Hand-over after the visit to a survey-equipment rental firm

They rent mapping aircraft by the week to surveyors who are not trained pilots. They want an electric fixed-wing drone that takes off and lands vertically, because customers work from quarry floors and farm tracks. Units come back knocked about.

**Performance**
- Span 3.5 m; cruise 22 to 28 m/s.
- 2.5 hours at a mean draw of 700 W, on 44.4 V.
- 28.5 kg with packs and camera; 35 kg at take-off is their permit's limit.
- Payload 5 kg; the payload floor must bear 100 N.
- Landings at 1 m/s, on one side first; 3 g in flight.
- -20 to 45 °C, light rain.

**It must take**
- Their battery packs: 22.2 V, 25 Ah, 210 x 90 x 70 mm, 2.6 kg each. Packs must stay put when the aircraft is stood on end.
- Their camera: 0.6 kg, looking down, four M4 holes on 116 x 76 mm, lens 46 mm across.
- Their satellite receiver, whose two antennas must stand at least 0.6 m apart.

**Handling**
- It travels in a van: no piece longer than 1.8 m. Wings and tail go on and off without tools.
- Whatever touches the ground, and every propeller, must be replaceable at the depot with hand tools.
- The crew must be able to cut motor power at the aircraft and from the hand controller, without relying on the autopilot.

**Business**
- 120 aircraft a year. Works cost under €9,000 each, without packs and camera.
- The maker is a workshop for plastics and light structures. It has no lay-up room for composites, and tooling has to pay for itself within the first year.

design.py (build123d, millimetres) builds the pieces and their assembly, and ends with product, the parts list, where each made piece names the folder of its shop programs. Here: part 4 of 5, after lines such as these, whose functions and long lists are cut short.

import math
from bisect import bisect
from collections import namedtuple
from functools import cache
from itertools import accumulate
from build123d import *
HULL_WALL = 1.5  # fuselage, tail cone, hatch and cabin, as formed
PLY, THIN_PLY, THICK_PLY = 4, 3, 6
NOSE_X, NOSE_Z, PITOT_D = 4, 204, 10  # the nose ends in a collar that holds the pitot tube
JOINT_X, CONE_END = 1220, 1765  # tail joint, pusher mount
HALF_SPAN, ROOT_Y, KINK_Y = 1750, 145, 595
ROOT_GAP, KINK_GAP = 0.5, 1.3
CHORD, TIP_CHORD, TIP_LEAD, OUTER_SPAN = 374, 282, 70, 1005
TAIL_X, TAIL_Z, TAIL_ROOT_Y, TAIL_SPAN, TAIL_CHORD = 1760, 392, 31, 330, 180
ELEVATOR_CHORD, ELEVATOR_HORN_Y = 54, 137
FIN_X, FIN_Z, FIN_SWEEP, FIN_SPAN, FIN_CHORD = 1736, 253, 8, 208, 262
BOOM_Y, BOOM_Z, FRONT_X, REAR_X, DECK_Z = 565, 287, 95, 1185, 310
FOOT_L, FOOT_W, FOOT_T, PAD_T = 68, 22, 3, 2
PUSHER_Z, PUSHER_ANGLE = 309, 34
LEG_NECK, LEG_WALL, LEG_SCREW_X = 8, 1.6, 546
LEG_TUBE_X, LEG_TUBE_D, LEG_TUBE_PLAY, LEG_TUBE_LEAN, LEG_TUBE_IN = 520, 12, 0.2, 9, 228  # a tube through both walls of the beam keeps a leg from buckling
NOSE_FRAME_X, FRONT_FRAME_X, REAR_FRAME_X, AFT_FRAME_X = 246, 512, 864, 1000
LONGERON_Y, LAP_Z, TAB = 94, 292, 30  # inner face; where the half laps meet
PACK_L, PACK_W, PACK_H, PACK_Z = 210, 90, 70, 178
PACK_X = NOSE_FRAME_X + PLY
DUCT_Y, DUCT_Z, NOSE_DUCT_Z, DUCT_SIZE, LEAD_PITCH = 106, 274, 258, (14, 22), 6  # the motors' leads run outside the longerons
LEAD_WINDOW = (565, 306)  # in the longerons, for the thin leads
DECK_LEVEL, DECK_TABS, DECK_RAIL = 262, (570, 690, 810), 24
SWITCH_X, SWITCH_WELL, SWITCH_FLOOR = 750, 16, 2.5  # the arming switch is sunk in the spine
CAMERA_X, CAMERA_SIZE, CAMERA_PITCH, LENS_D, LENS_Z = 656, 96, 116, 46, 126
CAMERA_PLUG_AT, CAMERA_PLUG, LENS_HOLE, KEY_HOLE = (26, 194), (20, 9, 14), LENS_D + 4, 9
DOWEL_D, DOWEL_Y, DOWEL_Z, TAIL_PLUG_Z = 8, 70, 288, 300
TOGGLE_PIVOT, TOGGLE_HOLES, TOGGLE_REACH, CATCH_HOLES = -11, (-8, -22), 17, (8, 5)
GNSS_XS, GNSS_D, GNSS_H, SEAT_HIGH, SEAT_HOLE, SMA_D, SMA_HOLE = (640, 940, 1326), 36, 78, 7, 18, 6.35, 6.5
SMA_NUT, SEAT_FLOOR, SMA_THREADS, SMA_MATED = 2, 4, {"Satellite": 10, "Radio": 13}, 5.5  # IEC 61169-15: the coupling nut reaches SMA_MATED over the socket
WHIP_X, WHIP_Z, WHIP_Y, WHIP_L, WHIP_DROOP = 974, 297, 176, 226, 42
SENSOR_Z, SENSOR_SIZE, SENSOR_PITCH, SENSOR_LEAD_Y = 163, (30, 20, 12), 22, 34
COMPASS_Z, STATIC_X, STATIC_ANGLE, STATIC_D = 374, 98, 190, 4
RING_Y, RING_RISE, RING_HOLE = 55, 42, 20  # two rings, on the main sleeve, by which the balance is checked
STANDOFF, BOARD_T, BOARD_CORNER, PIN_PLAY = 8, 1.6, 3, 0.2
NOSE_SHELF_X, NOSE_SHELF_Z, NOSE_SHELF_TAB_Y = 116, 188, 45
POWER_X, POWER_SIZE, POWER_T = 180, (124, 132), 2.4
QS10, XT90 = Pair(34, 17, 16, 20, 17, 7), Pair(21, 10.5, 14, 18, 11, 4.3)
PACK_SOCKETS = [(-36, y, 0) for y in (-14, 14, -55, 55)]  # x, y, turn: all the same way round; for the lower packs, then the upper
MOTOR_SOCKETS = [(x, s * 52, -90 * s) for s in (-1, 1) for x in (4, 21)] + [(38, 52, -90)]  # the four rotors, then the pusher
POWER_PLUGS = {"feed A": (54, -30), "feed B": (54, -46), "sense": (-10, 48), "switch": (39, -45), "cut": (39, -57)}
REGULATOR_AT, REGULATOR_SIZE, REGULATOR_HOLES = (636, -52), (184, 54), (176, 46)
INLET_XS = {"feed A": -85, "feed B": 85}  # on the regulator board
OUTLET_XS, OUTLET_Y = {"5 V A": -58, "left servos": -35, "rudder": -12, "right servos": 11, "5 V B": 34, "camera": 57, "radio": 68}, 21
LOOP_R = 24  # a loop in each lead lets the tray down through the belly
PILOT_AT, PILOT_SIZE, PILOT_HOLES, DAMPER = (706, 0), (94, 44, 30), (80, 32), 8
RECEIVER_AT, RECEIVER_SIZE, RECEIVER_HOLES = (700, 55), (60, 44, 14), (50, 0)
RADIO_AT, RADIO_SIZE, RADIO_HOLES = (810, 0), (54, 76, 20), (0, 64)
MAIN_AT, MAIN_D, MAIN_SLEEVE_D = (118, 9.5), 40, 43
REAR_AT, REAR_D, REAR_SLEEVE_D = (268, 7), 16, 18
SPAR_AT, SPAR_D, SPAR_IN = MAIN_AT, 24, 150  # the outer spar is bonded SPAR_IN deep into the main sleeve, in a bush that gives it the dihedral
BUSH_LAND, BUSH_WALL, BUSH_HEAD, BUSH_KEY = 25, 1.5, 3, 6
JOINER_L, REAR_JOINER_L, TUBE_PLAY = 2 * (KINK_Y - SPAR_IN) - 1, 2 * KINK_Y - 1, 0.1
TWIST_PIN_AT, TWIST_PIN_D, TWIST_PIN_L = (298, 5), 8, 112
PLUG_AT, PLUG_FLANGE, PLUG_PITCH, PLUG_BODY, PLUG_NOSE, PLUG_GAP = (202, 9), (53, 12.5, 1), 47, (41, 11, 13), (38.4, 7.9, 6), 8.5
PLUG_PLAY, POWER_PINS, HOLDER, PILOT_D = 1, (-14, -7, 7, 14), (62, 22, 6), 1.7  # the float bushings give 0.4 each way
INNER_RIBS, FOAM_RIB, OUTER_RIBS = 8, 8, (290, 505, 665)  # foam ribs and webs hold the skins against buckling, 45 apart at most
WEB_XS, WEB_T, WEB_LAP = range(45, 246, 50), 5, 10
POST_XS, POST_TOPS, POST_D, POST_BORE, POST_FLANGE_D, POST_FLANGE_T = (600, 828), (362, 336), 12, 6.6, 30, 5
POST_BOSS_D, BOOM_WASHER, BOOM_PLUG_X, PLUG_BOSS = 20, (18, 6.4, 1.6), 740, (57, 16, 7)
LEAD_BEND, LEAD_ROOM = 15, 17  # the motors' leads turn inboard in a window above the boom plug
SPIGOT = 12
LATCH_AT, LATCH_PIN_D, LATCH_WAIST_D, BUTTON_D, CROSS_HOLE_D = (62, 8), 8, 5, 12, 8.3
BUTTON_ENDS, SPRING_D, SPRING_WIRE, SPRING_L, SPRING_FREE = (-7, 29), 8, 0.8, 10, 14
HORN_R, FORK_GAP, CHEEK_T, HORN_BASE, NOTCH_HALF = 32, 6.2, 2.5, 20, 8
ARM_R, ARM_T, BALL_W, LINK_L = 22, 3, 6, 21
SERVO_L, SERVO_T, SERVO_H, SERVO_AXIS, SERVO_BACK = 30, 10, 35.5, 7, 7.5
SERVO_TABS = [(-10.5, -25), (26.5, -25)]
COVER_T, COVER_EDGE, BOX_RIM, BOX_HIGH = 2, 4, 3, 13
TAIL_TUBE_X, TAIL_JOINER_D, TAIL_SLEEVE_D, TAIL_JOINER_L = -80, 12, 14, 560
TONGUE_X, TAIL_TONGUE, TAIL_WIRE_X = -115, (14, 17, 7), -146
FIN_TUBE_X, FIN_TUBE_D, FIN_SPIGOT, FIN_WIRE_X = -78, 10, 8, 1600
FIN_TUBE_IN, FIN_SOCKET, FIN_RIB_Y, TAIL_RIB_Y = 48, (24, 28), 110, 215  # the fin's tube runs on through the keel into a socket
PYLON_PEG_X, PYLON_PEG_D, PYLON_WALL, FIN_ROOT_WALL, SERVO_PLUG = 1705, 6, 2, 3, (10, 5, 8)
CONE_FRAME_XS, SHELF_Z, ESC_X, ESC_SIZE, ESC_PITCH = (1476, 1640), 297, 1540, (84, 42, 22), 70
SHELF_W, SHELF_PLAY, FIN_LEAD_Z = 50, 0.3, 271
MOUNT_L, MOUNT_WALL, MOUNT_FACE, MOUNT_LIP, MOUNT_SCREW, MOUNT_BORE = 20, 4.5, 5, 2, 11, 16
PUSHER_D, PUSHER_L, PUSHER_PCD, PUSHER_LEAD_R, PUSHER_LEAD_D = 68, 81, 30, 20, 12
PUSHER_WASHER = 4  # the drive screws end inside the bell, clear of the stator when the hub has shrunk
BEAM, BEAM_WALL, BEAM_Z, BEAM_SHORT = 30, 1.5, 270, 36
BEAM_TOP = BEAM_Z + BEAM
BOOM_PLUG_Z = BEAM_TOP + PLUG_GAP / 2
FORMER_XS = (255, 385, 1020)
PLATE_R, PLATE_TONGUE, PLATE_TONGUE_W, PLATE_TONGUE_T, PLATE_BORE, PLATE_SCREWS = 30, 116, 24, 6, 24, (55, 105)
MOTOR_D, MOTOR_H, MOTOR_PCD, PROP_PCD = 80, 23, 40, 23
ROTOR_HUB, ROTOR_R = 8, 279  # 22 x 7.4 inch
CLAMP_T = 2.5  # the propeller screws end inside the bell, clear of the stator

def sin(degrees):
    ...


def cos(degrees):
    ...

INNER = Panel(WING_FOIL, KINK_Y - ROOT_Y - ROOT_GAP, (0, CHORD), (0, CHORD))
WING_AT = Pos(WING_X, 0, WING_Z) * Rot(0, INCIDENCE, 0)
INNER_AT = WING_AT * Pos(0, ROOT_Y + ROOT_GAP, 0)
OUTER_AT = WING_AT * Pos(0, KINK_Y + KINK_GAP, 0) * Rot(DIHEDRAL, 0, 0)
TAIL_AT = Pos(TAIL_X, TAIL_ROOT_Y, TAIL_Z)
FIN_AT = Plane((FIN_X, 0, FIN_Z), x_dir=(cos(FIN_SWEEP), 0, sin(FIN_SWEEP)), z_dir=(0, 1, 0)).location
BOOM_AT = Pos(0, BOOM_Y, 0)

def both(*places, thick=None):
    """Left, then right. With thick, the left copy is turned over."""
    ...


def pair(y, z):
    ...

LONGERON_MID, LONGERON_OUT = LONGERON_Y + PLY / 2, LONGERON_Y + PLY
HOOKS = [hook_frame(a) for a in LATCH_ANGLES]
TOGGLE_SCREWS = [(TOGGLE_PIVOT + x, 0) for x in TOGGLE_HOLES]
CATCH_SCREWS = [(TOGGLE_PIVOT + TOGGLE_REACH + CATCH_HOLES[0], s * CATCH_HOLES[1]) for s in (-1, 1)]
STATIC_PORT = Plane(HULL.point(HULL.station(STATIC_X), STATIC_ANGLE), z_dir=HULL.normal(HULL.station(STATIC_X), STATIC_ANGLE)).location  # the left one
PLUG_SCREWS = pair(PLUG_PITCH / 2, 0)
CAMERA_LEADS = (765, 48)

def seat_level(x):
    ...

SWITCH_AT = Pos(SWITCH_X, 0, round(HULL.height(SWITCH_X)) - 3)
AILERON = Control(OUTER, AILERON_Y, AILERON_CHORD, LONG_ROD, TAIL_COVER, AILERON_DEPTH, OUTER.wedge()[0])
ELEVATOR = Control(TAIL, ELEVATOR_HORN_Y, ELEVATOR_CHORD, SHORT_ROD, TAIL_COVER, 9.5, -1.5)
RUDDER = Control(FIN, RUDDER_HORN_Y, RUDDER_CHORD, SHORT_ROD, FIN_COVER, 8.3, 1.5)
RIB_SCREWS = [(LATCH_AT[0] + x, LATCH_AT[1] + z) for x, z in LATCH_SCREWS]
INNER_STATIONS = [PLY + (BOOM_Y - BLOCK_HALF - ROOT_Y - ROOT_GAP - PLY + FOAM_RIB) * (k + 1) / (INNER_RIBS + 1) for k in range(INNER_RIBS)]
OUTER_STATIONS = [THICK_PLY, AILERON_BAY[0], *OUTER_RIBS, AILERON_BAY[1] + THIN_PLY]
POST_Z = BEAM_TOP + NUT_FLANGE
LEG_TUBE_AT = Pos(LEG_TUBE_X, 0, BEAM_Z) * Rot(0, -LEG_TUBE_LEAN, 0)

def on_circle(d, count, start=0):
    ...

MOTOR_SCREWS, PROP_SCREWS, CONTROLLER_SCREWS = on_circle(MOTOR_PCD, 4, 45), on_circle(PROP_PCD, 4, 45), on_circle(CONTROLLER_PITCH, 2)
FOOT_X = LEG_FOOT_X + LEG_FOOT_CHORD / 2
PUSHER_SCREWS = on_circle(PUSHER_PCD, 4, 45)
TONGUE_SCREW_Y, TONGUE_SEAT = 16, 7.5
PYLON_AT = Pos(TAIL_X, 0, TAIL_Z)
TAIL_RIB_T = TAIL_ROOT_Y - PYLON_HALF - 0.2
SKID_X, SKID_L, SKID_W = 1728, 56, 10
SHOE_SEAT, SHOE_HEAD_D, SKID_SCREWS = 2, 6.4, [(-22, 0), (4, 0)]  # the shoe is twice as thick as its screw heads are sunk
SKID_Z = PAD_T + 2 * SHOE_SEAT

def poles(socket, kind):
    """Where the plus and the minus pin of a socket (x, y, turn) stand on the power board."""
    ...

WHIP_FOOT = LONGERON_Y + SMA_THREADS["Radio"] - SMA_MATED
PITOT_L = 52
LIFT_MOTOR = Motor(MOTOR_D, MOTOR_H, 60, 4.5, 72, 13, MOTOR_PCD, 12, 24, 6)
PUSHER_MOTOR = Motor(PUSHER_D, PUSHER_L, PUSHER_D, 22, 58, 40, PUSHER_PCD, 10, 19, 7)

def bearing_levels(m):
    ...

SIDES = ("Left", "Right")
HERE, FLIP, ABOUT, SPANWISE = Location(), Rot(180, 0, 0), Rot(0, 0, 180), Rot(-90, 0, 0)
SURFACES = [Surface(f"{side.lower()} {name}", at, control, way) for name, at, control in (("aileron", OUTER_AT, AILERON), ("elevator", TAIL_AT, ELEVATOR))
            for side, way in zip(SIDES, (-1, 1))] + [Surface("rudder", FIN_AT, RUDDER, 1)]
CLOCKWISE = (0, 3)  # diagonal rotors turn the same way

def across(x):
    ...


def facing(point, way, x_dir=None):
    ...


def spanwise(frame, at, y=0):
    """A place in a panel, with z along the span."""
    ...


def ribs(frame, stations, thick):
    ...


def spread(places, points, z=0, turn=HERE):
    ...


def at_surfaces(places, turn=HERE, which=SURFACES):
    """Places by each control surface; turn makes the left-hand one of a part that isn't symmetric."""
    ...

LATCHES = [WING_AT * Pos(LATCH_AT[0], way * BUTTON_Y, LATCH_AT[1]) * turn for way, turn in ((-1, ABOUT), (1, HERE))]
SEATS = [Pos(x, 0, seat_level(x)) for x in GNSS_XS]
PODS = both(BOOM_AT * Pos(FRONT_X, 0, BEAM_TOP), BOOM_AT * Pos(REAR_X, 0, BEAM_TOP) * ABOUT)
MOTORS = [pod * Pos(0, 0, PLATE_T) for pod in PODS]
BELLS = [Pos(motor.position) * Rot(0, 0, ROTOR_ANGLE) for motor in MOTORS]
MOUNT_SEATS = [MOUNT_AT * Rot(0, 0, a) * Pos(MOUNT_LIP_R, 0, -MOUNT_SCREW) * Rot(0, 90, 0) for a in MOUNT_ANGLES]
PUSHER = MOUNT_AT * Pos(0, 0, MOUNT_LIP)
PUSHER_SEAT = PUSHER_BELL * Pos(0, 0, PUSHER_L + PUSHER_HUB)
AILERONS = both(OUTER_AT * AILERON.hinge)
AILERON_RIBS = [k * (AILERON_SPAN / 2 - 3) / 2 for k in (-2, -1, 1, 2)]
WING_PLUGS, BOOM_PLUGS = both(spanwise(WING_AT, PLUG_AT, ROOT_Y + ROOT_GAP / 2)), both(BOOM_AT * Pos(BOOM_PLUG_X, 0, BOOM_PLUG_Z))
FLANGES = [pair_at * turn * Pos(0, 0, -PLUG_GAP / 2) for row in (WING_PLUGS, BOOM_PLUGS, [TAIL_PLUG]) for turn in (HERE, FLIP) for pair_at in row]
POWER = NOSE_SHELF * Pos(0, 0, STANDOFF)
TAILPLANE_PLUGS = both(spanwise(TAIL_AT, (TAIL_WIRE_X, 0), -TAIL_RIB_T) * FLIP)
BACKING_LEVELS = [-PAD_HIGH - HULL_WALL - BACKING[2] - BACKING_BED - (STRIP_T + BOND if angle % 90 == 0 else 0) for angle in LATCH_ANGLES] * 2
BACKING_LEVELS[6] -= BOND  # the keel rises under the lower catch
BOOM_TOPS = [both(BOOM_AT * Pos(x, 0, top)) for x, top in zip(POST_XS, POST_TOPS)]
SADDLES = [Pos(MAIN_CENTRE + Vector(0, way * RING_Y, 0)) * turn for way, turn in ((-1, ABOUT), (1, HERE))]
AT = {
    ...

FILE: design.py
    "Socket nut": [seat * Pos(0, 0, -SMA_NUT) for seat in SEATS] + both(facing((WHIP_X, LONGERON_OUT, WHIP_Z), (0, 1, 0))),
    "Radio antenna socket": both(facing((WHIP_X, LONGERON_Y, WHIP_Z), (0, 1, 0))),
    "Radio antenna": both(facing((WHIP_X, WHIP_FOOT, WHIP_Z), (0, 1, 0), (cos(WHIP_DROOP), 0, -sin(WHIP_DROOP)))),
    "Ring saddle": SADDLES,
    "Ring insert": spread(SADDLES, [(0, 0)], RING_RISE),
    "Balance ring": spread(SADDLES, [(0, 0)], RING_RISE),
    "Hook pad": HOOKS,
    "Catch pad": HOOKS,
    "Toggle hook": spread(HOOKS, [(TOGGLE_PIVOT, 0)]),
    "Catch": spread(HOOKS, [(TOGGLE_PIVOT + TOGGLE_REACH, 0)]),
    "Hook screw": spread(HOOKS, TOGGLE_SCREWS, 1),
    "Catch screw": spread(HOOKS, CATCH_SCREWS, 1),
    "Hook backing": [hook * Pos(screws[0][0], 0, z) * turn for (screws, turn), hook, z in zip([(TOGGLE_SCREWS, ABOUT)] * 4 + [(CATCH_SCREWS, HERE)] * 4, HOOKS * 2, BACKING_LEVELS)],
    # wing roots
    "Stub rib": ribs(WING_AT, [ROOT_Y], PLY),
    "Latch housing": LATCHES,
    "Latch button": LATCHES,
    "Latch spring": spread(LATCHES, [(0, 0)], BUTTON_ENDS[0] - SPRING_L),
    "Keeper screw": both(spanwise(WING_AT, RIB_SCREWS[0], ROOT_Y)),
    "Housing screw": both(*(spanwise(WING_AT, at, ROOT_Y) for at in RIB_SCREWS[1:])),
    "Latch pin": both(spanwise(INNER_AT, LATCH_AT) * FLIP),
    "Latch pin nut": both(spanwise(INNER_AT, LATCH_AT, PLY)),
    "Wing socket": WING_PLUGS,
    "Wing plug": WING_PLUGS,
    "Wing plug holder": FLANGES[:4],
    "Tail plug holder": FLANGES[8:],
    "Plug screw": spread(FLANGES, PLUG_SCREWS, PLUG_FLANGE[2]),
    # wings
    "Root rib": ribs(INNER_AT, [PLY], PLY),
    "Inner rib": ribs(INNER_AT, INNER_STATIONS, FOAM_RIB),
    "Kink rib": ribs(INNER_AT, [INNER.span], THICK_PLY),
    "Outer rib A": ribs(INNER_AT, [INNER.span + THICK_PLY], THICK_PLY),
    **{f"Outer rib {letter}": ribs(OUTER_AT, [y], THIN_PLY) for letter, y in zip("BCDEF", OUTER_STATIONS[1:])},
    **{f"Wing web {letter}": both(OUTER_AT * across(x - WEB_T / 2), thick=WEB_T) for letter, x in zip("ABCDE", WEB_XS)},
    "Inner nose strip": [frame * INNER.nose() for frame in (INNER_AT * Pos(0, -KINK_Y - ROOT_Y - ROOT_GAP + THICK_PLY - PLY, 0), INNER_AT)],
    "Main wing sleeve": both(spanwise(INNER_AT, MAIN_AT)),
    "Rear wing sleeve": both(spanwise(INNER_AT, REAR_AT)),
    "Wing spar": both(spanwise(OUTER_AT, SPAR_AT, -SPAR_IN)),
    "Twist pin": both(spanwise(OUTER_AT, TWIST_PIN_AT, -10)),
    "Boom block": both(WING_AT * BOOM_AT),
    "Front boom post": both(BOOM_AT * Pos(POST_XS[0], 0, POST_Z)),
    "Rear boom post": both(BOOM_AT * Pos(POST_XS[1], 0, POST_Z)),
    "Front boom screw": spread(BOOM_TOPS[0], [(0, 0)], BOOM_WASHER[2]),
    "Rear boom screw": spread(BOOM_TOPS[1], [(0, 0)], BOOM_WASHER[2]),
    "Boom washer": [tops[k] for k in (0, 1) for tops in BOOM_TOPS],
    "Boom plug": BOOM_PLUGS,
    "Wing rear spar": both(OUTER_AT * AILERON.spar, thick=THIN_PLY),
    "Aileron hinge lug": AILERONS,
    "Aileron horn": AILERONS,
    "Aileron skin": [place * turn for place in AILERONS for turn in (HERE, FLIP)],
    "Aileron rib": both(*(OUTER_AT * AILERON.hinge * Pos(0, y, 0) for y in AILERON_RIBS)),
    "Aileron hinge rod": both(OUTER_AT * AILERON.hinge * SPANWISE),
    # servos and their rods
    "Servo case": at_surfaces(lambda c: [c.bay * Pos(0, 0, SERVO_T / 2)], FLIP),
    "Servo arm": at_surfaces(lambda c: [c.shaft], ABOUT),
    "Servo cover": at_surfaces(lambda c: [c.bay * Pos(0, 0, -COVER_T)], Pos(0, 0, COVER_T) * FLIP, SURFACES[:4]),
    "Servo screw": at_surfaces(lambda c: spread([c.bay], SERVO_TABS, -COVER_T, FLIP)),
    "Cover screw": at_surfaces(lambda c: spread([c.bay], c.screws, -COVER_T, FLIP)),
    "Ball link": at_surfaces(lambda c: c.links),
    "Rod nut": at_surfaces(lambda c: spread(c.links, [(0, 0)], -LINK_L, FLIP)),
    "Link ball": at_surfaces(lambda c: [c.arm_pin, c.horn_pin]),
    "Long push rod": at_surfaces(lambda c: [c.rod], which=SURFACES[:2]),
    "Short push rod": at_surfaces(lambda c: [c.rod], which=SURFACES[2:]),
    "Arm screw": at_surfaces(lambda c: [spanwise(c.arm_pin, (0, 0), BALL_W / 2)]),
    "Horn screw": at_surfaces(lambda c: [spanwise(c.horn_pin, (0, 0), FORK_GAP / 2 + CHEEK_T)]),
    "Horn nut": at_surfaces(lambda c: [spanwise(c.horn_pin, (0, 0), -FORK_GAP / 2 - CHEEK_T) * FLIP]),
    # booms
    "Boom beam": both(BOOM_AT * Pos(0, 0, BEAM_Z + BEAM / 2)),
    "Boom former": [place * across(x) for place in both(BOOM_AT) for x in FORMER_XS],
    "Rivet nut": spread(both(BOOM_AT), [(x, 0) for x in POST_XS], BEAM_TOP),
    "Boom seat": spread(both(BOOM_AT), [(x, 0) for x in POST_XS], BEAM_TOP),
    "Boom socket": BOOM_PLUGS,
    "Motor plate": PODS,
    "Plate screw": spread(PODS, [(x, 0) for x in PLATE_SCREWS], -BEAM_WALL, FLIP),
    "Lift motor stator": MOTORS,
    "Lift motor bearing": [motor * Pos(0, 0, z) for motor in MOTORS for z in bearing_levels(LIFT_MOTOR)],
    "Lift motor bell": BELLS,
    "Motor screw": spread(PODS, MOTOR_SCREWS, 0, FLIP),
    "Lift controller": PODS,
    "Controller screw": spread(PODS, CONTROLLER_SCREWS, -29, FLIP),
    "Clockwise propeller": [bell * Pos(0, 0, MOTOR_H) for k, bell in enumerate(BELLS) if k in CLOCKWISE],
    "Anticlockwise propeller": [bell * Pos(0, 0, MOTOR_H) for k, bell in enumerate(BELLS) if k not in CLOCKWISE],
    "Propeller clamp": spread(BELLS, [(0, 0)], MOTOR_H + ROTOR_HUB),
    "Propeller screw": spread(BELLS, PROP_SCREWS, MOTOR_H + ROTOR_HUB + CLAMP_T),
    "Leg tube": both(BOOM_AT * LEG_TUBE_AT * Pos(0, 0, -LEG_TUBE_IN)),
    "Leg insert": both(BOOM_AT * Pos(LEG_SCREW_X, 0, BEAM_Z)),
    "Leg screw": both(BOOM_AT * Pos(LEG_SCREW_X, 0, BEAM_Z + BEAM_WALL)),
    "Foot pad": both(BOOM_AT * Pos(FOOT_X, 0, 0)),
    # tail
    "Dowel": both(facing((JOINT_X + THICK_PLY, DOWEL_Y, DOWEL_Z), (-1, 0, 0))),
    "Shelf screw": spread([Pos(ESC_X, 0, SHELF_Z)], pair(ESC_PITCH / 2, 0), -THIN_PLY, FLIP),
    "Pusher motor bearing": [PUSHER * Pos(0, 0, z) for z in bearing_levels(PUSHER_MOTOR)],
    "Pusher screw": spread([PUSHER], PUSHER_SCREWS, -MOUNT_FACE, FLIP),
    "Mount washer": MOUNT_SEATS,
    "Mount screw": spread(MOUNT_SEATS, [(0, 0)], 0.8),
    "Pusher washer": [PUSHER_SEAT],
    "Pusher nut": [PUSHER_SEAT * Pos(0, 0, PUSHER_WASHER)],
    "Drive screw": spread([PUSHER_SEAT], PROP_SCREWS, PUSHER_WASHER),
    "Tailplane rib": ribs(TAIL_AT, [TAIL_RIB_Y], THIN_PLY),
    "Tailplane socket": TAILPLANE_PLUGS,
    "Tailplane plug": TAILPLANE_PLUGS,
    "Tailplane sleeve": both(spanwise(TAIL_AT, (TAIL_TUBE_X, 0), -TAIL_RIB_T)),
    "Tailplane rear spar": both(TAIL_AT * ELEVATOR.spar, thick=THIN_PLY),
    "Elevator hinge rod": both(spanwise(TAIL_AT, (-ELEVATOR_CHORD, 0), TAIL_SPAN / 2)),
    "Tongue insert": both(PYLON_AT * Pos(TONGUE_X, TONGUE_SCREW_Y, TAIL_TONGUE[2] / 2)),
    "Tongue screw": both(PYLON_AT * Pos(TONGUE_X, TONGUE_SCREW_Y, TONGUE_SEAT)),
    "Skid insert": spread([Pos(SKID_X, 0, SKID_Z)], SKID_SCREWS, 0, FLIP),
    "Skid screw": spread([Pos(SKID_X, 0, PAD_T + SHOE_SEAT)], SKID_SCREWS, 0, FLIP),
}

# Carbon tubes: outside, inside, length
TUBES = {
    "Main joiner": (MAIN_D, MAIN_D - 4, JOINER_L), "Rear joiner": (REAR_D, REAR_D - 2, REAR_JOINER_L), "Tail joiner": (TAIL_JOINER_D, TAIL_JOINER_D - 2, TAIL_JOINER_L),
    "Main fuselage sleeve": (MAIN_SLEEVE_D, MAIN_D + TUBE_PLAY, 2 * ROOT_Y), "Rear fuselage sleeve": (REAR_SLEEVE_D, REAR_D + TUBE_PLAY, 2 * ROOT_Y),
    "Main wing sleeve": (MAIN_SLEEVE_D, MAIN_D + TUBE_PLAY, INNER.span - BUSH_HEAD), "Rear wing sleeve": (REAR_SLEEVE_D, REAR_D + TUBE_PLAY, INNER.span),
    "Wing spar": (SPAR_D, SPAR_D - 4, SPAR_IN + OUTER_SPAN + 5), "Twist pin": (TWIST_PIN_D, TWIST_PIN_D - 3, TWIST_PIN_L),
    "Tailplane sleeve": (TAIL_SLEEVE_D, TAIL_JOINER_D + TUBE_PLAY, TAIL_SPAN + 10), "Fin tube": (FIN_TUBE_D, FIN_TUBE_D - 4, FIN_TUBE_IN + FIN_SPAN + FIN_SPIGOT),
    "Leg tube": (LEG_TUBE_D, LEG_TUBE_D - 4, LEG_TUBE_IN + BEAM + 2)}

# Screws: standard, diameter, length
SCREWS = {
    "Cabin screw": ("ISO4762", 4, 10), "Camera screw": ("ISO4762", 4, 8), "Tray screw": ("ISO7380", 4, 8), "Hatch screw": ("ISO4762", 4, 10),
    "Standoff screw": ("ISO7380", 3, 5), "Board screw": ("ISO7380", 3, 5), "Equipment screw": ("ISO7380", 3, 6), "Sensor screw": ("ISO7380", 3, 8),
    "Hook screw": ("ISO7380", 3, 14), "Catch screw": ("ISO7380", 3, 14), "Keeper screw": ("ISO7380", 3, 20), "Housing screw": ("ISO7380", 3, 14),
    "Front boom screw": ("ISO4762", 6, 80), "Rear boom screw": ("ISO4762", 6, 50), "Servo screw": ("ISO7380", 3, 6), "Cover screw": ("TAPPING", 2.2, 6.5),
    "Arm screw": ("ISO4762", 3, 10), "Horn screw": ("ISO4762", 3, 16), "Plate screw": ("ISO4762", 5, 8), "Motor screw": ("ISO4762", 4, 14),
    "Controller screw": ("ISO4762", 3, 35), "Propeller screw": ("ISO7380", 3, 14), "Leg screw": ("ISO4762", 5, 10), "Shelf screw": ("ISO7380", 3, 8),
    "Pusher screw": ("ISO4762", 4, 10), "Mount screw": ("ISO7380", 3, 8), "Tongue screw": ("ISO4762", 3, 8), "Drive screw": ("ISO4762", 3, 25),
    "Nose shelf screw": ("ISO7380", 3, 8), "Power board screw": ("ISO7380", 3, 6), "Plug screw": ("TAPPING", 2.2, 6.5),
    "Skid screw": ("ISO7380", 3, 8)}
PATCHED = ("Mount screw", "Hook screw", "Catch screw", "Cabin screw", "Hatch screw", "Front boom screw", "Rear boom screw")  # they touch polycarbonate, or are undone in the field


# ---------------------------------------------------------------- wiring

AFT, FORE, RIGHT, LEFT, UP, DOWN = (1, 0, 0), (-1, 0, 0), (0, 1, 0), (0, -1, 0), (0, 0, 1), (0, 0, -1)
POWER_TOP, REGULATOR_TOP = POWER.position.Z + POWER_T, DECK_LEVEL + STANDOFF + BOARD_T
PILOT_FRONT, PILOT_Z, PILOT_TOP = PILOT_AT[0] - PILOT_SIZE[0] / 2, DECK_LEVEL + DAMPER + 8, DECK_LEVEL + DAMPER + 15


def xyz(vector):
    return [round(v, 4) for v in Vector(vector)]


def cable(d, colour, *points, side=1):
    """Points are (x, y, z, direction); side -1 gives the mirror image."""
    flip = lambda x, y, z: xyz((x, side * y, z))
    return {"d": d, "finish": f"{colour} rubber", "through": [["airframe", flip(*p[:3]), flip(*p[3])] for p in points]}


def servo_lead(*points, side=1):
    """Three cores side by side."""
    return [cable(1.2, colour, *((*(v + 0.9 * k for v in p[:3]), p[3]) for p in points), side=side) for k, colour in ((-1, "black"), (0, "red"), (1, "white"))]


def within(frame, x, y, z, way=RIGHT):
    """A cable's point, given in a panel's or a servo bay's frame."""
    point = (frame * Pos(x, y, z)).position
    return (*point, (frame * Pos(Vector(x, y, z) + way)).position - point)


def to_servo(frame, control):
    x, z = SERVO_L / 2 - SERVO_AXIS, SERVO_T / 2
    return [within(frame * control.bay, x, control.cover[2] - BOX_RIM - 4, z + 1), within(frame * control.bay, x, -SERVO_BACK - SERVO_H, z + 0.5)]


def slack(x, y, z, way, r=LOOP_R):
    """An upright loop that a lead enters and leaves along way, a little to one side."""
    ahead, aside = Vector(way), Vector(way).cross(Vector(DOWN))
    return [(*(Vector(x, y, z + r - r * cos(a)) + ahead * r * sin(a) + aside * a / 90), ahead * cos(a) + Vector(UP) * sin(a)) for a in range(0, 361, 90)]


def duct(y, level):
    """Outside the right longeron, from the nose bulkhead through the front one; levels 0 to 2."""
    rise = LEAD_PITCH * (level - 1)
    return [(NOSE_FRAME_X, y, NOSE_DUCT_Z + rise, AFT), (FRONT_FRAME_X + PLY, y, DUCT_Z + rise, AFT)]


def mirror_of(points):
    return [(x, -y, z, (Vector(way).X, -Vector(way).Y, Vector(way).Z)) for x, y, z, way in points]



def battery_leads():
    """6 AWG. The packs are all alike: red goes to the aft pin of every socket."""
    leads, top = [], POWER_TOP + QS10.socket + QS10.plug
    for k, socket in enumerate(PACK_SOCKETS):
        for (x, y), colour, rise in zip(poles(socket, QS10), ("red", "black"), (0, 9)):
            out, z = math.copysign(1, y), PACK_Z + 50 + rise if k < 2 else PACK_Z + PACK_H + 38 + rise
            climb = [(PACK_X, y + rise * out, z - rise, FORE), (PACK_X - 22, y + rise * out, z + 22 - rise, UP), (PACK_X - 46 - rise, y, z + 46, FORE)]
            over = climb if k < 2 else [(PACK_X, y + 3 * out, z, FORE), (POWER_X + x + z - top, y, z, FORE)]
            leads.append(cable(7, colour, *over, (POWER_X + x, y, top, DOWN)))
    return leads


def motor_pair(k, level):
    """A motor's own pair of 10 AWG, from its plug to the front bulkhead, as if on the right side: colour and points."""
    top, z = POWER_TOP + XT90.socket + XT90.plug, duct(0, level)[0][2]
    ahead, lean = (3, 0.2) if MOTOR_SOCKETS[k][0] > 30 else (8, 0.7)
    return [(colour, [(POWER_X + x, abs(y), top, UP), (POWER_X + x + ahead, abs(y) + min(z - top + 5, 23), z, (lean, 1, 0)), *duct(DUCT_Y + way * LEAD_PITCH / 2, level)])
            for (x, y), colour, way in zip(poles(MOTOR_SOCKETS[k], XT90), ("red", "black"), (-1, 1))]


def nose_leads():
    """From the power board outside the left longeron, and in through its window."""
    def start(name, lane, shift=0, *on_the_way):
        (x, y), far = POWER_PLUGS[name], DUCT_Y - 4.5 + 2 * lane
        window = (LEAD_WINDOW[0] - 12 + 3 * lane, LONGERON_MID, LEAD_WINDOW[1] - 4, (0.6, -1, 0))
        return mirror_of([(POWER_X + x + shift, -y, POWER_TOP, UP), *on_the_way, (POWER_X + x + shift, 72, 268, RIGHT), *duct(far, 2), window])
    inlet = lambda name: (REGULATOR_AT[0] + INLET_XS[name], REGULATOR_AT[1], REGULATOR_TOP, DOWN)
    return [cable(3, "red", *start("feed A", 0), (590, -66, 300, RIGHT), *slack(574, -48, 298, FORE), inlet("feed A")),
            cable(3, "red", *start("feed B", 1, 1), *slack(585, -76, 300, AFT), (700, -60, 300, AFT), inlet("feed B")),
            cable(2, "white", *start("sense", 2, 0, (POWER_X + POWER_PLUGS["sense"][0], -20, 236, RIGHT)), *slack(590, -22, 300, AFT), (650, 4, 300, AFT), (PILOT_FRONT + 6, 7, PILOT_TOP, DOWN)),
            cable(2, "white", *start("cut", 3), *slack(590, -36, 304, AFT), (770, -32, 306, AFT), (RADIO_AT[0] - 20, -32, DECK_LEVEL + RADIO_SIZE[2], DOWN)),
            *(cable(1.5, colour, *start("switch", 4 + k / 2, 4 * k), (600, -30 - 2 * k, 366, AFT), (690, -20 - 2 * k, 366, AFT), (732 + 2 * k, -2 * k, 348, AFT),
                    (SWITCH_X - 2 + 4 * k, 0, SWITCH_AT.position.Z - 20, UP)) for k, colour in enumerate(("red", "black")))]


def camera_leads():
    """Power, shutter, exposure mark and video; they run together to one plug, with slack to let the cabin down."""
    (x, y), (plug_y, z) = CAMERA_LEADS, CAMERA_PLUG_AT
    starts = [(3, "black", (REGULATOR_AT[0] + OUTLET_XS["camera"], REGULATOR_AT[1] + OUTLET_Y, REGULATOR_TOP, UP), (730, -30, 296, AFT), (x - 4, 4, 296, RIGHT)),
              (2, "white", (748, 16, PILOT_TOP, UP), (756, 30, 298, (1, 2, 0))),
              (2, "white", (RECEIVER_AT[0] + 24, y, DECK_LEVEL + RECEIVER_SIZE[2], UP), (744, y + 2, 294, AFT)),
              (3, "black", (RADIO_AT[0] - 20, 32, DECK_LEVEL + RADIO_SIZE[2], UP), (778, 44, 298, (-1, 1, 0)))]
    down = lambda v: [(x, y + v, DECK_LEVEL + 8, DOWN), (x, y + v, 252, DOWN), (x + 20, y + v, z + 40, AFT), (x + 47, y + v, z + 40, AFT), (x + 67, y + v - 6, z + 20, DOWN),
                      (x + 47, y + v - 12, z, FORE), (CAMERA_X + CAMERA_SIZE / 2 + CAMERA_PLUG[2], plug_y + v, z, FORE)]
    return [cable(d, colour, *points, *down(3 * k - 4.5)) for k, (d, colour, *points) in enumerate(starts)]


def avionics_leads():
    outlet = lambda name: (REGULATOR_AT[0] + OUTLET_XS[name], REGULATOR_AT[1] + OUTLET_Y, REGULATOR_TOP, UP)
    arch = lambda d, colour, a, b, top: cable(d, colour, a, ((a[0] + b[0]) / 2, (a[1] + b[1]) / 2, top, (b[0] - a[0], b[1] - a[1], 0)), b)
    receiver, radio = DECK_LEVEL + RECEIVER_SIZE[2], DECK_LEVEL + RADIO_SIZE[2]
    sma = lambda k: (GNSS_XS[k], 0, seat_level(GNSS_XS[k]) - SEAT_FLOOR - 9, DOWN)
    plug_back, port, sensor_front = PLUG_GAP / 2 + PLUG_BODY[2], STATIC_PORT * Pos(0, 0, HULL_WALL - 12), NOSE_FRAME_X - SENSOR_SIZE[2]
    return [
        *(arch(2.5, "red", outlet(name), (x, y, PILOT_TOP, DOWN), top) for name, x, y, top in (
            ("5 V A", 664, 0, 306), ("left servos", 669, -6, 302), ("rudder", 674, -11, 299), ("right servos", 679, -16, 298), ("5 V B", 682, -2, 304))),
        arch(2.5, "red", outlet("radio"), (RADIO_AT[0] - 20, -22, radio, DOWN), 300),
        arch(2, "white", (748, -8, PILOT_TOP, UP), (RADIO_AT[0] - 20, -8, radio, DOWN), 302),
        arch(2, "white", (672, 14, PILOT_TOP, UP), (RECEIVER_AT[0] - 22, RECEIVER_AT[1] - 14, receiver, DOWN), 298),
        cable(5, "clear", (PITOT_L, 0, NOSE_Z, AFT), (NOSE_SHELF_X, 0, 176, (4, 0, -1)), (sensor_front, 0, SENSOR_Z, AFT)),
        *(cable(4, "clear", (*port.position, -Plane(port).z_dir), (104, -38, 196, (0, 1, -2)), (134, -16, 172, AFT), (sensor_front, -7, SENSOR_Z, AFT), side=s) for s in (-1, 1)),
        cable(2, "white", (NOSE_FRAME_X - 8, SENSOR_SIZE[0] / 2, SENSOR_Z, RIGHT), (NOSE_FRAME_X - 9, SENSOR_LEAD_Y - 7, SENSOR_Z, RIGHT), (NOSE_FRAME_X - 2, SENSOR_LEAD_Y, SENSOR_Z, AFT),
              (475, SENSOR_LEAD_Y, SENSOR_Z, AFT), (498, SENSOR_LEAD_Y, 190, UP), (498, 14, 275, UP), (515, 14, 292, AFT), *slack(570, 14, 292, AFT), (PILOT_FRONT, 14, PILOT_Z, AFT)),
        cable(2, "white", (740, -16, PILOT_TOP, UP), (762, -22, 310, AFT), (870, -34, 310, AFT), *slack(915, -36, 306, AFT), (960, -12, 350, (1, 0, 1)),
              (AFT_FRAME_X - SENSOR_SIZE[2], 0, COMPASS_Z, AFT)),
        cable(3, "black", sma(0), (665, 10, 368, AFT), (716, 48, 332, DOWN), *slack(694, 60, 304, FORE), (678, 60, receiver, DOWN)),
        cable(3, "black", (JOINT_X - plug_back, POWER_PINS[0], TAIL_PLUG_Z, FORE), (1010, 50, 300, FORE), *slack(915, 62, 300, FORE), (870, 62, 296, FORE), (740, 68, 294, FORE), (722, 68, receiver, DOWN)),
        cable(3, "black", (JOINT_X + plug_back, POWER_PINS[0], TAIL_PLUG_Z, AFT), (1262, -8, 325, (1, 0, 2)), (1300, 0, 345, AFT), (*sma(2)[:3], UP)),
        *(cable(3, "black", (RADIO_AT[0] + RADIO_SIZE[0] / 2, 16, radio - 4, AFT), (872, 16, 284, AFT), *slack(915, 18, 286, AFT), (WHIP_X - 20, 50, WHIP_Z - 4, (1, 1, 0)),
                (WHIP_X, LONGERON_Y - 9, WHIP_Z, RIGHT), side=s) for s in (-1, 1))]


def wing_leads(side):
    """From the power board and the autopilot through wing root and boom to two rotors and an aileron."""
    leads, (x, z), right = [], PLUG_AT, side > 0
    socket, plug = ROOT_Y - PLY - PLUG_BODY[2], ROOT_Y + ROOT_GAP + PLY + PLUG_BODY[2]
    back = BOOM_PLUG_Z + PLUG_GAP / 2 + PLUG_BODY[2]
    to_boom = lambda dx: [within(WING_AT, x + dx, plug, z), within(WING_AT, x + dx + 12, 495, 4),
                          (BOOM_PLUG_X + dx, BOOM_Y - LEAD_BEND, back + LEAD_BEND, RIGHT), (BOOM_PLUG_X + dx, BOOM_Y, back, DOWN)]
    for (colour, points), dx in zip(motor_pair(2 * right, 1 + right) + motor_pair(2 * right + 1, right), POWER_PINS):
        (_, y, level, _), end = points[-1], within(WING_AT, x + dx, socket, z)
        leads += [cable(5, colour, *points, (end[0] - 30, y, level, AFT), (end[0], y, end[2] - 21, UP), end, side=side), cable(5, colour, *to_boom(dx), side=side)]
    leads += [cable(3, "white", (732, 6, PILOT_TOP, UP), *slack(738, 48, 306, RIGHT), within(WING_AT, x, LONGERON_Y, z), within(WING_AT, x, socket, z), side=side),
              cable(2.5, "white", *to_boom(0), side=side),
              *servo_lead(within(WING_AT, x, plug, z + 3), within(WING_AT, x + 8, 440, 13), within(WING_AT, x + 12, BOOM_Y, 14),
                          *(within(OUTER_AT, 220, y, 9) for y in (4, OUTER_RIBS[0] + 6)), within(OUTER_AT, 234, 330, 9), within(OUTER_AT, 208, 362, 6), *to_servo(OUTER_AT, AILERON), side=side)]
    for at, way in ((FRONT_X, -1), (REAR_X, 1)):
        end, ahead = BOOM_PLUG_X + way * PLUG_BODY[0] / 2, (way, 0, 0)
        for d, colour, y, z0, z in ((5, "red", -1, 290, 277), (5, "black", 1, 290, 277), (2, "white", 1, 295, 286)):
            leads.append(cable(d, colour, (end, BOOM_Y + 3 * y, z0, ahead), (end + 50 * way, BOOM_Y + 9.5 * y, z, ahead), (at - way * 24.2, BOOM_Y + 9.5 * y, z, ahead), side=side))
        leads += [cable(3.5, "black", (at + u, BOOM_Y + v, BEAM_TOP - 8, UP), (at + u, BOOM_Y + v, DECK_Z, UP), side=side) for u, v in on_circle(12, 3)]
    return leads


def tail_leads():
    """The pusher's two leads lie together all the way, and far from the compass."""
    front, rear = (JOINT_X + way * (PLUG_GAP / 2 + PLUG_BODY[2]) for way in (-1, 1))
    esc, wire = (ESC_X - ESC_SIZE[0] / 2, ESC_X + ESC_SIZE[0] / 2, SHELF_Z + 12), TAIL_X + TAIL_WIRE_X
    looped = lambda y: [(rear, y, TAIL_PLUG_Z, AFT), (1310, y + 24, 277, AFT), (1400, y + 30, 277, AFT), (1426, y + 30, 303, UP), (1400, y + 28, 329, FORE),  # slack for the drawer
                        (1310, y + 20, 329, FORE), (1293, y + 14, 312, DOWN), (1310, y + 8, 295, AFT), (1465, y, esc[2], AFT), (esc[0], y, esc[2], AFT)]
    leads = [cable(4, "white", (744, 0, PILOT_TOP, UP), (768, 0, 308, AFT), (870, -2, 308, AFT), *slack(915, -2, 308, AFT), (front, -2, TAIL_PLUG_Z, AFT)),
             *servo_lead((rear, -3, TAIL_PLUG_Z - 3, AFT), (CONE_FRAME_XS[0] - 6, 0, FIN_LEAD_Z, AFT), (FIN_WIRE_X - 22, 0, 277, AFT), (FIN_WIRE_X, 0, 266, DOWN),
                         (FIN_WIRE_X - 22, 0, 248, FORE), (FIN_WIRE_X - 29, 0, 241, DOWN), (FIN_WIRE_X - 20, 0, 235, AFT), *to_servo(FIN_AT, RUDDER)),
             cable(2, "white", *looped(7), side=-1)]
    for (colour, points), pin in zip(motor_pair(4, 0), POWER_PINS[2:]):
        _, y, z, _ = points[-1]
        leads += [cable(5, colour, *points, (AFT_FRAME_X + PLY, y, z, AFT), (front, pin, TAIL_PLUG_Z, AFT)), cable(5, colour, *looped(pin))]
    for side in (-1, 1):
        rise = [(wire, 2.5, 348, UP), (wire + 10, 2.5, 359, AFT), (wire + 36, 2.5, 359, AFT), (wire + 42, 2.5, 365, UP), (wire + 36, 2.5, 371, FORE), (wire + 8, 2.5, 372, FORE),
                (wire, 2.5, TAIL_Z - 11, UP)]  # with slack, so that a tailplane half can be drawn off and unplugged
        leads += [*servo_lead((rear, 2, TAIL_PLUG_Z + 3, AFT), (CONE_FRAME_XS[0], 4, 326, AFT), (wire - 20, 2.5, 330, AFT), *rise,
                              within(TAIL_AT, TAIL_WIRE_X, -TAIL_RIB_T - SERVO_PLUG[2], 0), side=side),
                  *servo_lead(within(TAIL_AT, TAIL_WIRE_X, SERVO_PLUG[2] - TAIL_RIB_T, 0), within(TAIL_AT, TAIL_WIRE_X, SPIGOT + 2, 0), within(TAIL_AT, -98, 42, 0),
                              *to_servo(TAIL_AT, ELEVATOR), side=side)]
    for u, v in on_circle(4.6, 3):
        leads.append(cable(3.5, "black", (esc[1], 4 * v, esc[2] + u, AFT), (CONE_FRAME_XS[1], 2 * v, 317 + u, AFT),
                           *((x, v, PUSHER_Z + PUSHER_LEAD_R + u, AFT) for x in (CONE_END - MOUNT_L - 5, CONE_END + MOUNT_LIP))))
    return leads


# ---------------------------------------------------------------- joins and order of assembly

def copies(name, part=None, parts=2):
    """The copies of a piece: all, or one of so many equal shares (left, right; or one a rotor, or one a servo)."""
    names = [f"{name}-{k + 1}" for k in range(len(AT.get(name, [HERE] * (1 if part is None else parts))))]
    return names if part is None else names[part * len(names) // parts:(part + 1) * len(names) // parts]


def glued(these, those, how="glue"):
    return [[a, b, how] for a in these for b in those]


def paired(these, those, how="glue"):
    return [[a, b, how] for a, b in zip(these, those, strict=True)]


def ones(*names):
    return [f"{name}-1" for name in names]


def put(names, way=None, travel=None, **more):
    return {"put": [names] if isinstance(names, str) else names, **({"from": xyz(way), "travel": travel} if way else {}), **more}


def group(name, steps, way, travel, **more):
    """Built aside, then put in."""
    return [{"group": name, "steps": steps}, put("@" + name, way, travel, **more)]


def drive_in(name, part=None, parts=2):
    """Screws, nuts and inserts go in along their own axes, those of one direction together."""
    steps = {}
    for copy in copies(name, part, parts):
        steps.setdefault(tuple(xyz(Plane(AT[name][int(copy.split("-")[-1]) - 1]).z_dir)), []).append(copy)
    return [put(names, way, (SCREWS[name][2] if name in SCREWS else 12) + 4) for way, names in steps.items()]


def ways(frame, side=1):
    """A panel's aft, outboard and upward directions."""
    plane = Plane(frame)
    return [Vector(v.X, side * v.Y, v.Z) for v in (plane.x_dir, plane.y_dir, plane.z_dir)]


def side_of(k):
    """For the left (0) or the right (1) side: its copies of a shared piece, and its own pieces."""
    return lambda *names: [c for name in names for c in copies(name, k)], lambda *names: ones(*(f"{SIDES[k]} {name}" for name in names))


def flange_steps(k, name):
    """A connector's half, screwed on from its mating side."""
    return [put(name, Plane(FLANGES[k]).z_dir, 30), *drive_in("Plug screw", k, len(FLANGES))]


def push_rod(k):
    return f"Long push rod-{k + 1}" if k < 2 else f"Short push rod-{k - 1}"


def servo_steps(k):
    s = SURFACES[k]
    up, down, of = ways(s.at * s.control.bay, s.side)[2], -ways(s.at * s.control.hinge, s.side)[2], lambda name: copies(name, k, 5)
    along = Plane(AT["Ball link"][2 * k]).z_dir
    cover = f"Servo cover-{k + 1}" if k < 4 else "Rudder servo cover-1"
    ends = [step for nut, link, ball, way in zip(of("Rod nut"), of("Ball link"), of("Link ball"), (along, -along)) for step in (put(nut, way, 15), put([link, ball], way, 15))]
    return [*group(s.name + " servo", [put(cover), put(of("Servo case") + of("Servo arm"), up, 40), *drive_in("Servo screw", k, 5)], -up, 30), *drive_in("Cover screw", k, 5),
            *group(s.name + " rod", [put(push_rod(k)), *ends], down, 30), *drive_in("Arm screw", k, 5), *drive_in("Horn screw", k, 5), *drive_in("Horn nut", k, 5)]


def boom_steps(k):
    of, lean = side_of(k)[0], Plane(LEG_TUBE_AT).z_dir
    steps = [put(of("Boom beam")), put(of("Boom former")[1], FORE, 300), put(of("Boom former")[0], FORE, 150), put(of("Boom former")[2], AFT, 150),
             *drive_in("Rivet nut", k), put(of("Boom seat"), UP, 30), *flange_steps(4 + k, of("Boom socket")), put(of("Motor plate"), UP, 30), put(copies("Plate screw", k), DOWN, 45), put(of("Lower boom shell"), DOWN, 60),
             *group(f"{SIDES[k].lower()} leg", [put(of("Leg")), *drive_in("Leg insert", k), put(of("Leg tube"), lean, LEG_TUBE_IN + 10), put(of("Foot pad"), DOWN, 10)], -lean, 60), put(of("Leg screw"), UP, 45),
             put(of("Upper boom shell"), UP, 60)]
    for r in (2 * k, 2 * k + 1):
        steps += [put([c for part in ("stator", "bearing", "bell") for c in copies("Lift motor " + part, r, 4)], UP, 30), put(copies("Motor screw", r, 4), DOWN, 60),
                  put(copies("Lift controller", r, 4), DOWN, 60), *drive_in("Controller screw", r, 4)]
    return steps


def boom_joins(k):
    of = side_of(k)[0]
    shells = of("Lower boom shell", "Upper boom shell")
    return [*glued(of("Boom former"), of("Boom beam") + shells), [*shells, "glue"], *glued(of("Rivet nut"), of("Boom beam"), "crimp"), *glued(of("Boom seat"), of("Boom beam")),
            *glued(of("Foot pad", "Leg tube"), of("Leg")), *glued(of("Leg insert"), of("Leg"), "press")]


WEBS = ["Wing web " + letter for letter in "ABCDE"]


def wing_steps(k):
    (of, own), side, name = side_of(k), 2 * k - 1, SIDES[k].lower()
    (back, out, up), (_, slant, lift), (aft, hinge, normal) = (ways(frame, side) for frame in (INNER_AT, OUTER_AT, OUTER_AT * AILERON.hinge))
    root = [put(of("Root rib")), put(of("Latch pin"), -out, 20), *drive_in("Latch pin nut", k), put(f"Wing plug holder-{k + 3}", out, 20), *flange_steps(2 + k, of("Wing plug"))]
    aileron = [put(of("Aileron skin")[0]), put(of("Aileron rib", "Aileron horn"), -normal, 30), put(of("Aileron skin")[1], -normal, 60)]
    return [put(of("Main wing sleeve")), *group(name + " root rib", root, -out, 20), put(of("Rear wing sleeve"), out, 30),
            *(put(rib, out, 470) for rib in of("Inner rib", "Boom block", "Kink rib")), put(own("spar bush"), out, SPAR_IN + 20), put(of("Wing spar"), slant, SPAR_IN + 20),
            put(of("Twist pin"), slant, 30), *(put(of("Outer rib " + letter), slant, OUTER_SPAN + 30) for letter in "ABCDEF"),
            put(of(*WEBS), lift, 70), put(of("Inner nose strip") + own("nose strip"), -back, 30),
            *group(name + " rear spar", [put(of("Wing rear spar")), put(of("Aileron hinge lug"), aft, 20)], back, 100),
            put(own("lower inner wing skin"), -up, 60), put(own("lower outer wing skin"), -lift, 60), put(own("aileron servo box"), lift, 60),
            put(own("upper inner wing skin"), up, 80), put(own("upper outer wing skin"), lift, 80), put(of("Front boom post", "Rear boom post"), DOWN, 80),
            *flange_steps(6 + k, of("Boom plug")),
            *group(name + " aileron", aileron, aft, 100), put(of("Aileron hinge rod"), hinge, 950), put(own("wing tip"), slant, 40), *servo_steps(k),
            *group(name + " boom", boom_steps(k), DOWN, 60), *drive_in("Boom washer", k), *drive_in("Front boom screw", k), *drive_in("Rear boom screw", k)]


def wing_joins(k):
    """Sleeves, root rib and plug holder are bonded with the wing on the fuselage's joiners and the plug mated; the posts with the boom screwed on."""
    of, own = side_of(k)
    inner, outer = of("Root rib", "Inner rib", "Boom block", "Kink rib"), of(*("Outer rib " + letter for letter in "ABCDEF"))
    inner_skins, outer_skins = (own(f"upper {panel} wing skin", f"lower {panel} wing skin") for panel in ("inner", "outer"))
    return [*glued(inner, of("Main wing sleeve", "Rear wing sleeve") + inner_skins), *glued(outer + own("wing tip"), of("Wing spar") + outer_skins),
            *glued(own("spar bush"), of("Wing spar", "Main wing sleeve", "Kink rib")), [inner[-1], outer[0], "glue"], *glued(of("Twist pin"), [inner[-1], *outer[:2]]),
            *glued(of("Inner nose strip"), inner_skins), *glued(own("nose strip") + of(*WEBS), outer_skins), [*inner_skins, "glue"], [*outer_skins, "glue"],
            *glued(of("Wing rear spar"), outer_skins + of("Aileron hinge lug")), *glued(own("aileron servo box"), outer_skins[1:]), *glued(of("Aileron hinge rod"), [outer[1], outer[5]]),
            *glued(of("Front boom post", "Rear boom post"), of("Boom block")), *glued([f"Wing plug holder-{k + 3}"], of("Root rib")),
            *glued(of("Aileron rib", "Aileron horn"), of("Aileron skin")), [*of("Aileron skin"), "glue"]]


def tail_panels():
    """Tailplane halves and fin: root, tube, skin with the window, servo box, rear spar, other skin, control surface, hinge rod, tip, rib."""
    halves = [own("tailplane root") + of("Tailplane sleeve") + own("lower tailplane skin", "elevator servo box") + of("Tailplane rear spar")
              + own("upper tailplane skin", "elevator") + of("Elevator hinge rod") + own("tailplane tip") + of("Tailplane rib") for of, own in map(side_of, (0, 1))]
    return halves + [ones("Fin root", "Fin tube", "Left fin skin", "Rudder servo box", "Fin rear spar", "Right fin skin", "Rudder", "Rudder hinge rod", "Fin skid", "Fin rib")]


def tail_panel_steps(k):
    s, (root, tube, lower, box, spar, upper, surface, wire, tip, rib) = SURFACES[2 + k], tail_panels()[k]
    aft, out, up = ways(s.at, s.side)
    shoe = group("skid shoe", [put("Skid shoe-1"), put("Skid pad-1", DOWN, 10)], DOWN, 20)
    ends = ([*drive_in("Tongue insert", k), *drive_in("Tailplane socket", k), *drive_in("Tailplane plug", k)] if k < 2
            else [*drive_in("Skid insert"), *shoe, *drive_in("Skid screw")])
    return [put(root), put(tube, out, 80), put(rib, -aft, 20), put(lower, -up, 40), put(box, up, 40), put(spar, up, 40), put(upper, up, 40), put(surface, aft, 80), put(wire, out, 360),
            put(tip, out, 40), *servo_steps(2 + k), *ends]


def backed(name, piece, k, way, travel, *more):
    """A shell or a strip, with backing plate k bonded inside it."""
    return group(name, [put(piece), put(f"Hook backing-{k + 1}", -Plane(AT["Hook backing"][k]).z_dir, 10), *more], way, travel)


def joint_steps(k, frame, half):
    return [put(frame), put(f"Tail plug holder-{k + 1}", -Plane(FLANGES[8 + k]).z_dir, 20), *flange_steps(8 + k, half)]


def tail_steps():
    drawer = [put("Controller shelf-1"), put("Pusher controller-1", UP, 20), *drive_in("Shelf screw")]
    motor = ones("Pusher motor stator", "Pusher motor bell") + copies("Pusher motor bearing")
    steps = [put("Cone keel strip-1"), put("Hook backing-7", UP, 10), *group("tail joint", [*joint_steps(1, "Tail joint frame-1", "Tail plug-1"), put(copies("Dowel"), FORE, 30)], UP, 30),
             put(ones("Front cone frame", "Rear cone frame"), UP, 30), put("Fin socket-1", UP, 70), *backed("cone spine", "Cone spine strip-1", 7, UP, 30),
             *backed("left cone", "Left tail cone shell-1", 5, LEFT, 120), *backed("right cone", "Right tail cone shell-1", 4, RIGHT, 120), *group("drawer", drawer, AFT, 310),
             *group("pusher", [put("Pusher mount-1"), put(motor, AFT, 20), put(copies("Pusher screw"), FORE, 40)], AFT, 40), *drive_in("Mount washer"), *drive_in("Mount screw"),
             put("Pylon-1", UP, 60), put("Tail joiner-1", LEFT, 320), *group("fin", tail_panel_steps(2), Plane(FIN_AT).y_dir, 80)]
    for k, way in enumerate((LEFT, RIGHT)):
        steps += [*group(f"{SIDES[k].lower()} tailplane", tail_panel_steps(k), way, 280), *drive_in("Tongue screw", k)]
    return steps + [*drive_in("Catch pad"), *drive_in("Catch"), *drive_in("Catch screw"), *antenna_steps(2)]


def backing_joins(first, shells, keel, spine):
    return paired(copies("Hook backing")[first:first + len(HOOKS)], [shells[1], shells[0], keel, spine])


def tail_joins():
    """The tailplane's tips slide on their sleeves and rods, so that the skins are free to expand."""
    shells, strips = ones("Left tail cone shell", "Right tail cone shell"), ones("Cone keel strip", "Cone spine strip")
    frames = ones("Tail joint frame", "Front cone frame", "Rear cone frame")
    joins = [[*shells, "glue"], *glued(frames + strips + ones("Pylon", "Fin root", "Rear antenna seat"), shells), *glued(frames, strips), *backing_joins(len(HOOKS), shells, *strips),
             *glued(copies("Dowel") + ["Tail plug holder-2"], ["Tail joint frame-1"]), *glued(["Fin socket-1"], ones("Rear cone frame", "Cone keel strip", "Fin tube")),
             ["Tail joiner-1", "Pylon-1", "glue"], *glued(["Fin skid-1"], ones("Fin tube", "Rudder hinge rod")),
             *glued(copies("Skid insert"), ["Fin skid-1"], "press"), ["Skid pad-1", "Skid shoe-1", "glue"], *paired(copies("Catch pad"), [shells[1], *[shells[0]] * 3]),
             *paired(copies("Tongue insert"), ones("Left tailplane root", "Right tailplane root"), "press"),
             *paired(copies("Tailplane socket"), ones("Left tailplane root", "Right tailplane root")), *paired(copies("Tailplane plug"), copies("Tailplane socket"), "press")]
    for root, tube, lower, box, spar, upper, _, wire, tip, rib in tail_panels():
        joins += [*glued([root], [tube, wire]), *glued([root, tip, spar, rib], [lower, upper]), [box, lower, "glue"], [lower, upper, "glue"]]
    return joins


def antenna_steps(k):
    seat, top = ("Front", "Spare", "Rear")[k], ("Satellite antenna-1", "Socket cap-1", "Satellite antenna-2")[k]
    return group(seat.lower() + " antenna", [put(seat + " antenna seat-1"), put(f"Satellite antenna socket-{k + 1}", DOWN, 30), put(f"Socket nut-{k + 1}", UP, 15), put(top, UP, 15)], UP, 30)


def longeron_steps(k):
    of, inward = side_of(k)[0], (RIGHT, LEFT)[k]
    saddle = [put(of("Ring saddle")), *drive_in("Ring insert", k)]
    return [put(of("Longeron")), *drive_in("Cabin nut", k), put(of("Radio antenna socket"), inward, 20), put(f"Socket nut-{k + 4}", -Vector(inward), 15),
            *group(f"{SIDES[k].lower()} saddle", saddle, inward, 20)]


def fuselage_steps():
    avionics = [put("Avionics tray-1"), put(copies("Standoff"), UP, 15), *drive_in("Standoff screw"), put("Regulator board-1", UP, 20), *drive_in("Board screw"),
                *group("autopilot", [put("Autopilot-1"), put(copies("Damper"), DOWN, 10)], UP, 30), put(ones("Satellite receiver", "Radio"), UP, 50), *drive_in("Equipment screw")]
    shelf = [put("Nose shelf-1"), put(copies("Power board standoff"), UP, 15), *drive_in("Nose shelf screw")]
    switch = group("switch", [put("Switch well-1"), put("Arming switch-1", UP, 30), put("Switch nut-1", DOWN, 25)], DOWN, 20)
    port = lambda k: put(f"Static port-{k + 1}", -Plane(AT["Static port"][k]).z_dir, 10)
    power = [put("Power board-1"), put(copies("Battery socket") + copies("Motor socket") + ["Main relay-1"], UP, 10)]
    steps = [*longeron_steps(0), put("Battery tray-1", RIGHT, 20), put("Battery stop-1", RIGHT, 220), *group("deck", [put("Deck-1"), *drive_in("Tray nut")], RIGHT, 220),
             *group("right longeron", longeron_steps(1), RIGHT, 80),
             *group("nose bulkhead", [put("Nose bulkhead-1"), put("Airspeed sensor-1", FORE, 10), *drive_in("Sensor screw", 0), *group("nose shelf", shelf, FORE, 20)], FORE, 20),
             put(ones("Front bulkhead", "Rear bulkhead"), DOWN, 280), *group("aft bulkhead", [put("Aft bulkhead-1"), put("Compass-1", FORE, 10), *drive_in("Sensor screw", 1)], AFT, 40),
             *group("sill", [put("Hatch sill-1"), *drive_in("Hatch nut")], UP, 100), put("Hatch gutter-1", FORE, 10),
             put(ones("Main fuselage sleeve", "Rear fuselage sleeve"), LEFT, 300)]
    for k, way in enumerate((LEFT, RIGHT)):
        of, inward = side_of(k)[0], -Vector(way)
        rib = [put(of("Stub rib")), put(of("Latch housing"), inward, 10), *drive_in("Housing screw", k), put(f"Wing plug holder-{k + 1}", inward, 10), *flange_steps(k, of("Wing socket"))]
        steps += group(f"{SIDES[k].lower()} stub rib", rib, way, 40)
    return steps + [
        *group("avionics", avionics, DOWN, 180), *drive_in("Tray screw"),
        *backed("spine", "Spine strip-1", 3, UP, 40, *switch), put("Front keel strip-1", DOWN, 20), *backed("rear keel", "Rear keel strip-1", 2, DOWN, 20),
        *group("fuselage joint", joint_steps(0, "Fuselage joint frame-1", "Tail socket-1"), AFT, 40), *backed("left shell", "Left fuselage shell-1", 1, LEFT, 170, port(0)),
        *group("pitot", [put("Nose bush-1"), put("Pitot tube-1", FORE, 60)], RIGHT, 60), *backed("right shell", "Right fuselage shell-1", 0, RIGHT, 170, port(1)),
        {"group": "power", "steps": power}, put("@power", path=[[0, 0, 25], [35, 0, 0], [0, 0, 140]]), put(copies("Power board screw"), UP, 20), put(copies("Motor plug"), UP, 20),
        put(copies("Latch spring"), Plane(WING_AT).z_dir, 70), put(copies("Latch button"), Plane(WING_AT).z_dir, 60), *drive_in("Keeper screw"),
        put("Air scoop-1", DOWN, 30), put(ones("Hatch gasket", "Hatch stop"), UP, 120), *drive_in("Hook pad"), *drive_in("Balance ring"), *antenna_steps(0), *antenna_steps(1)]
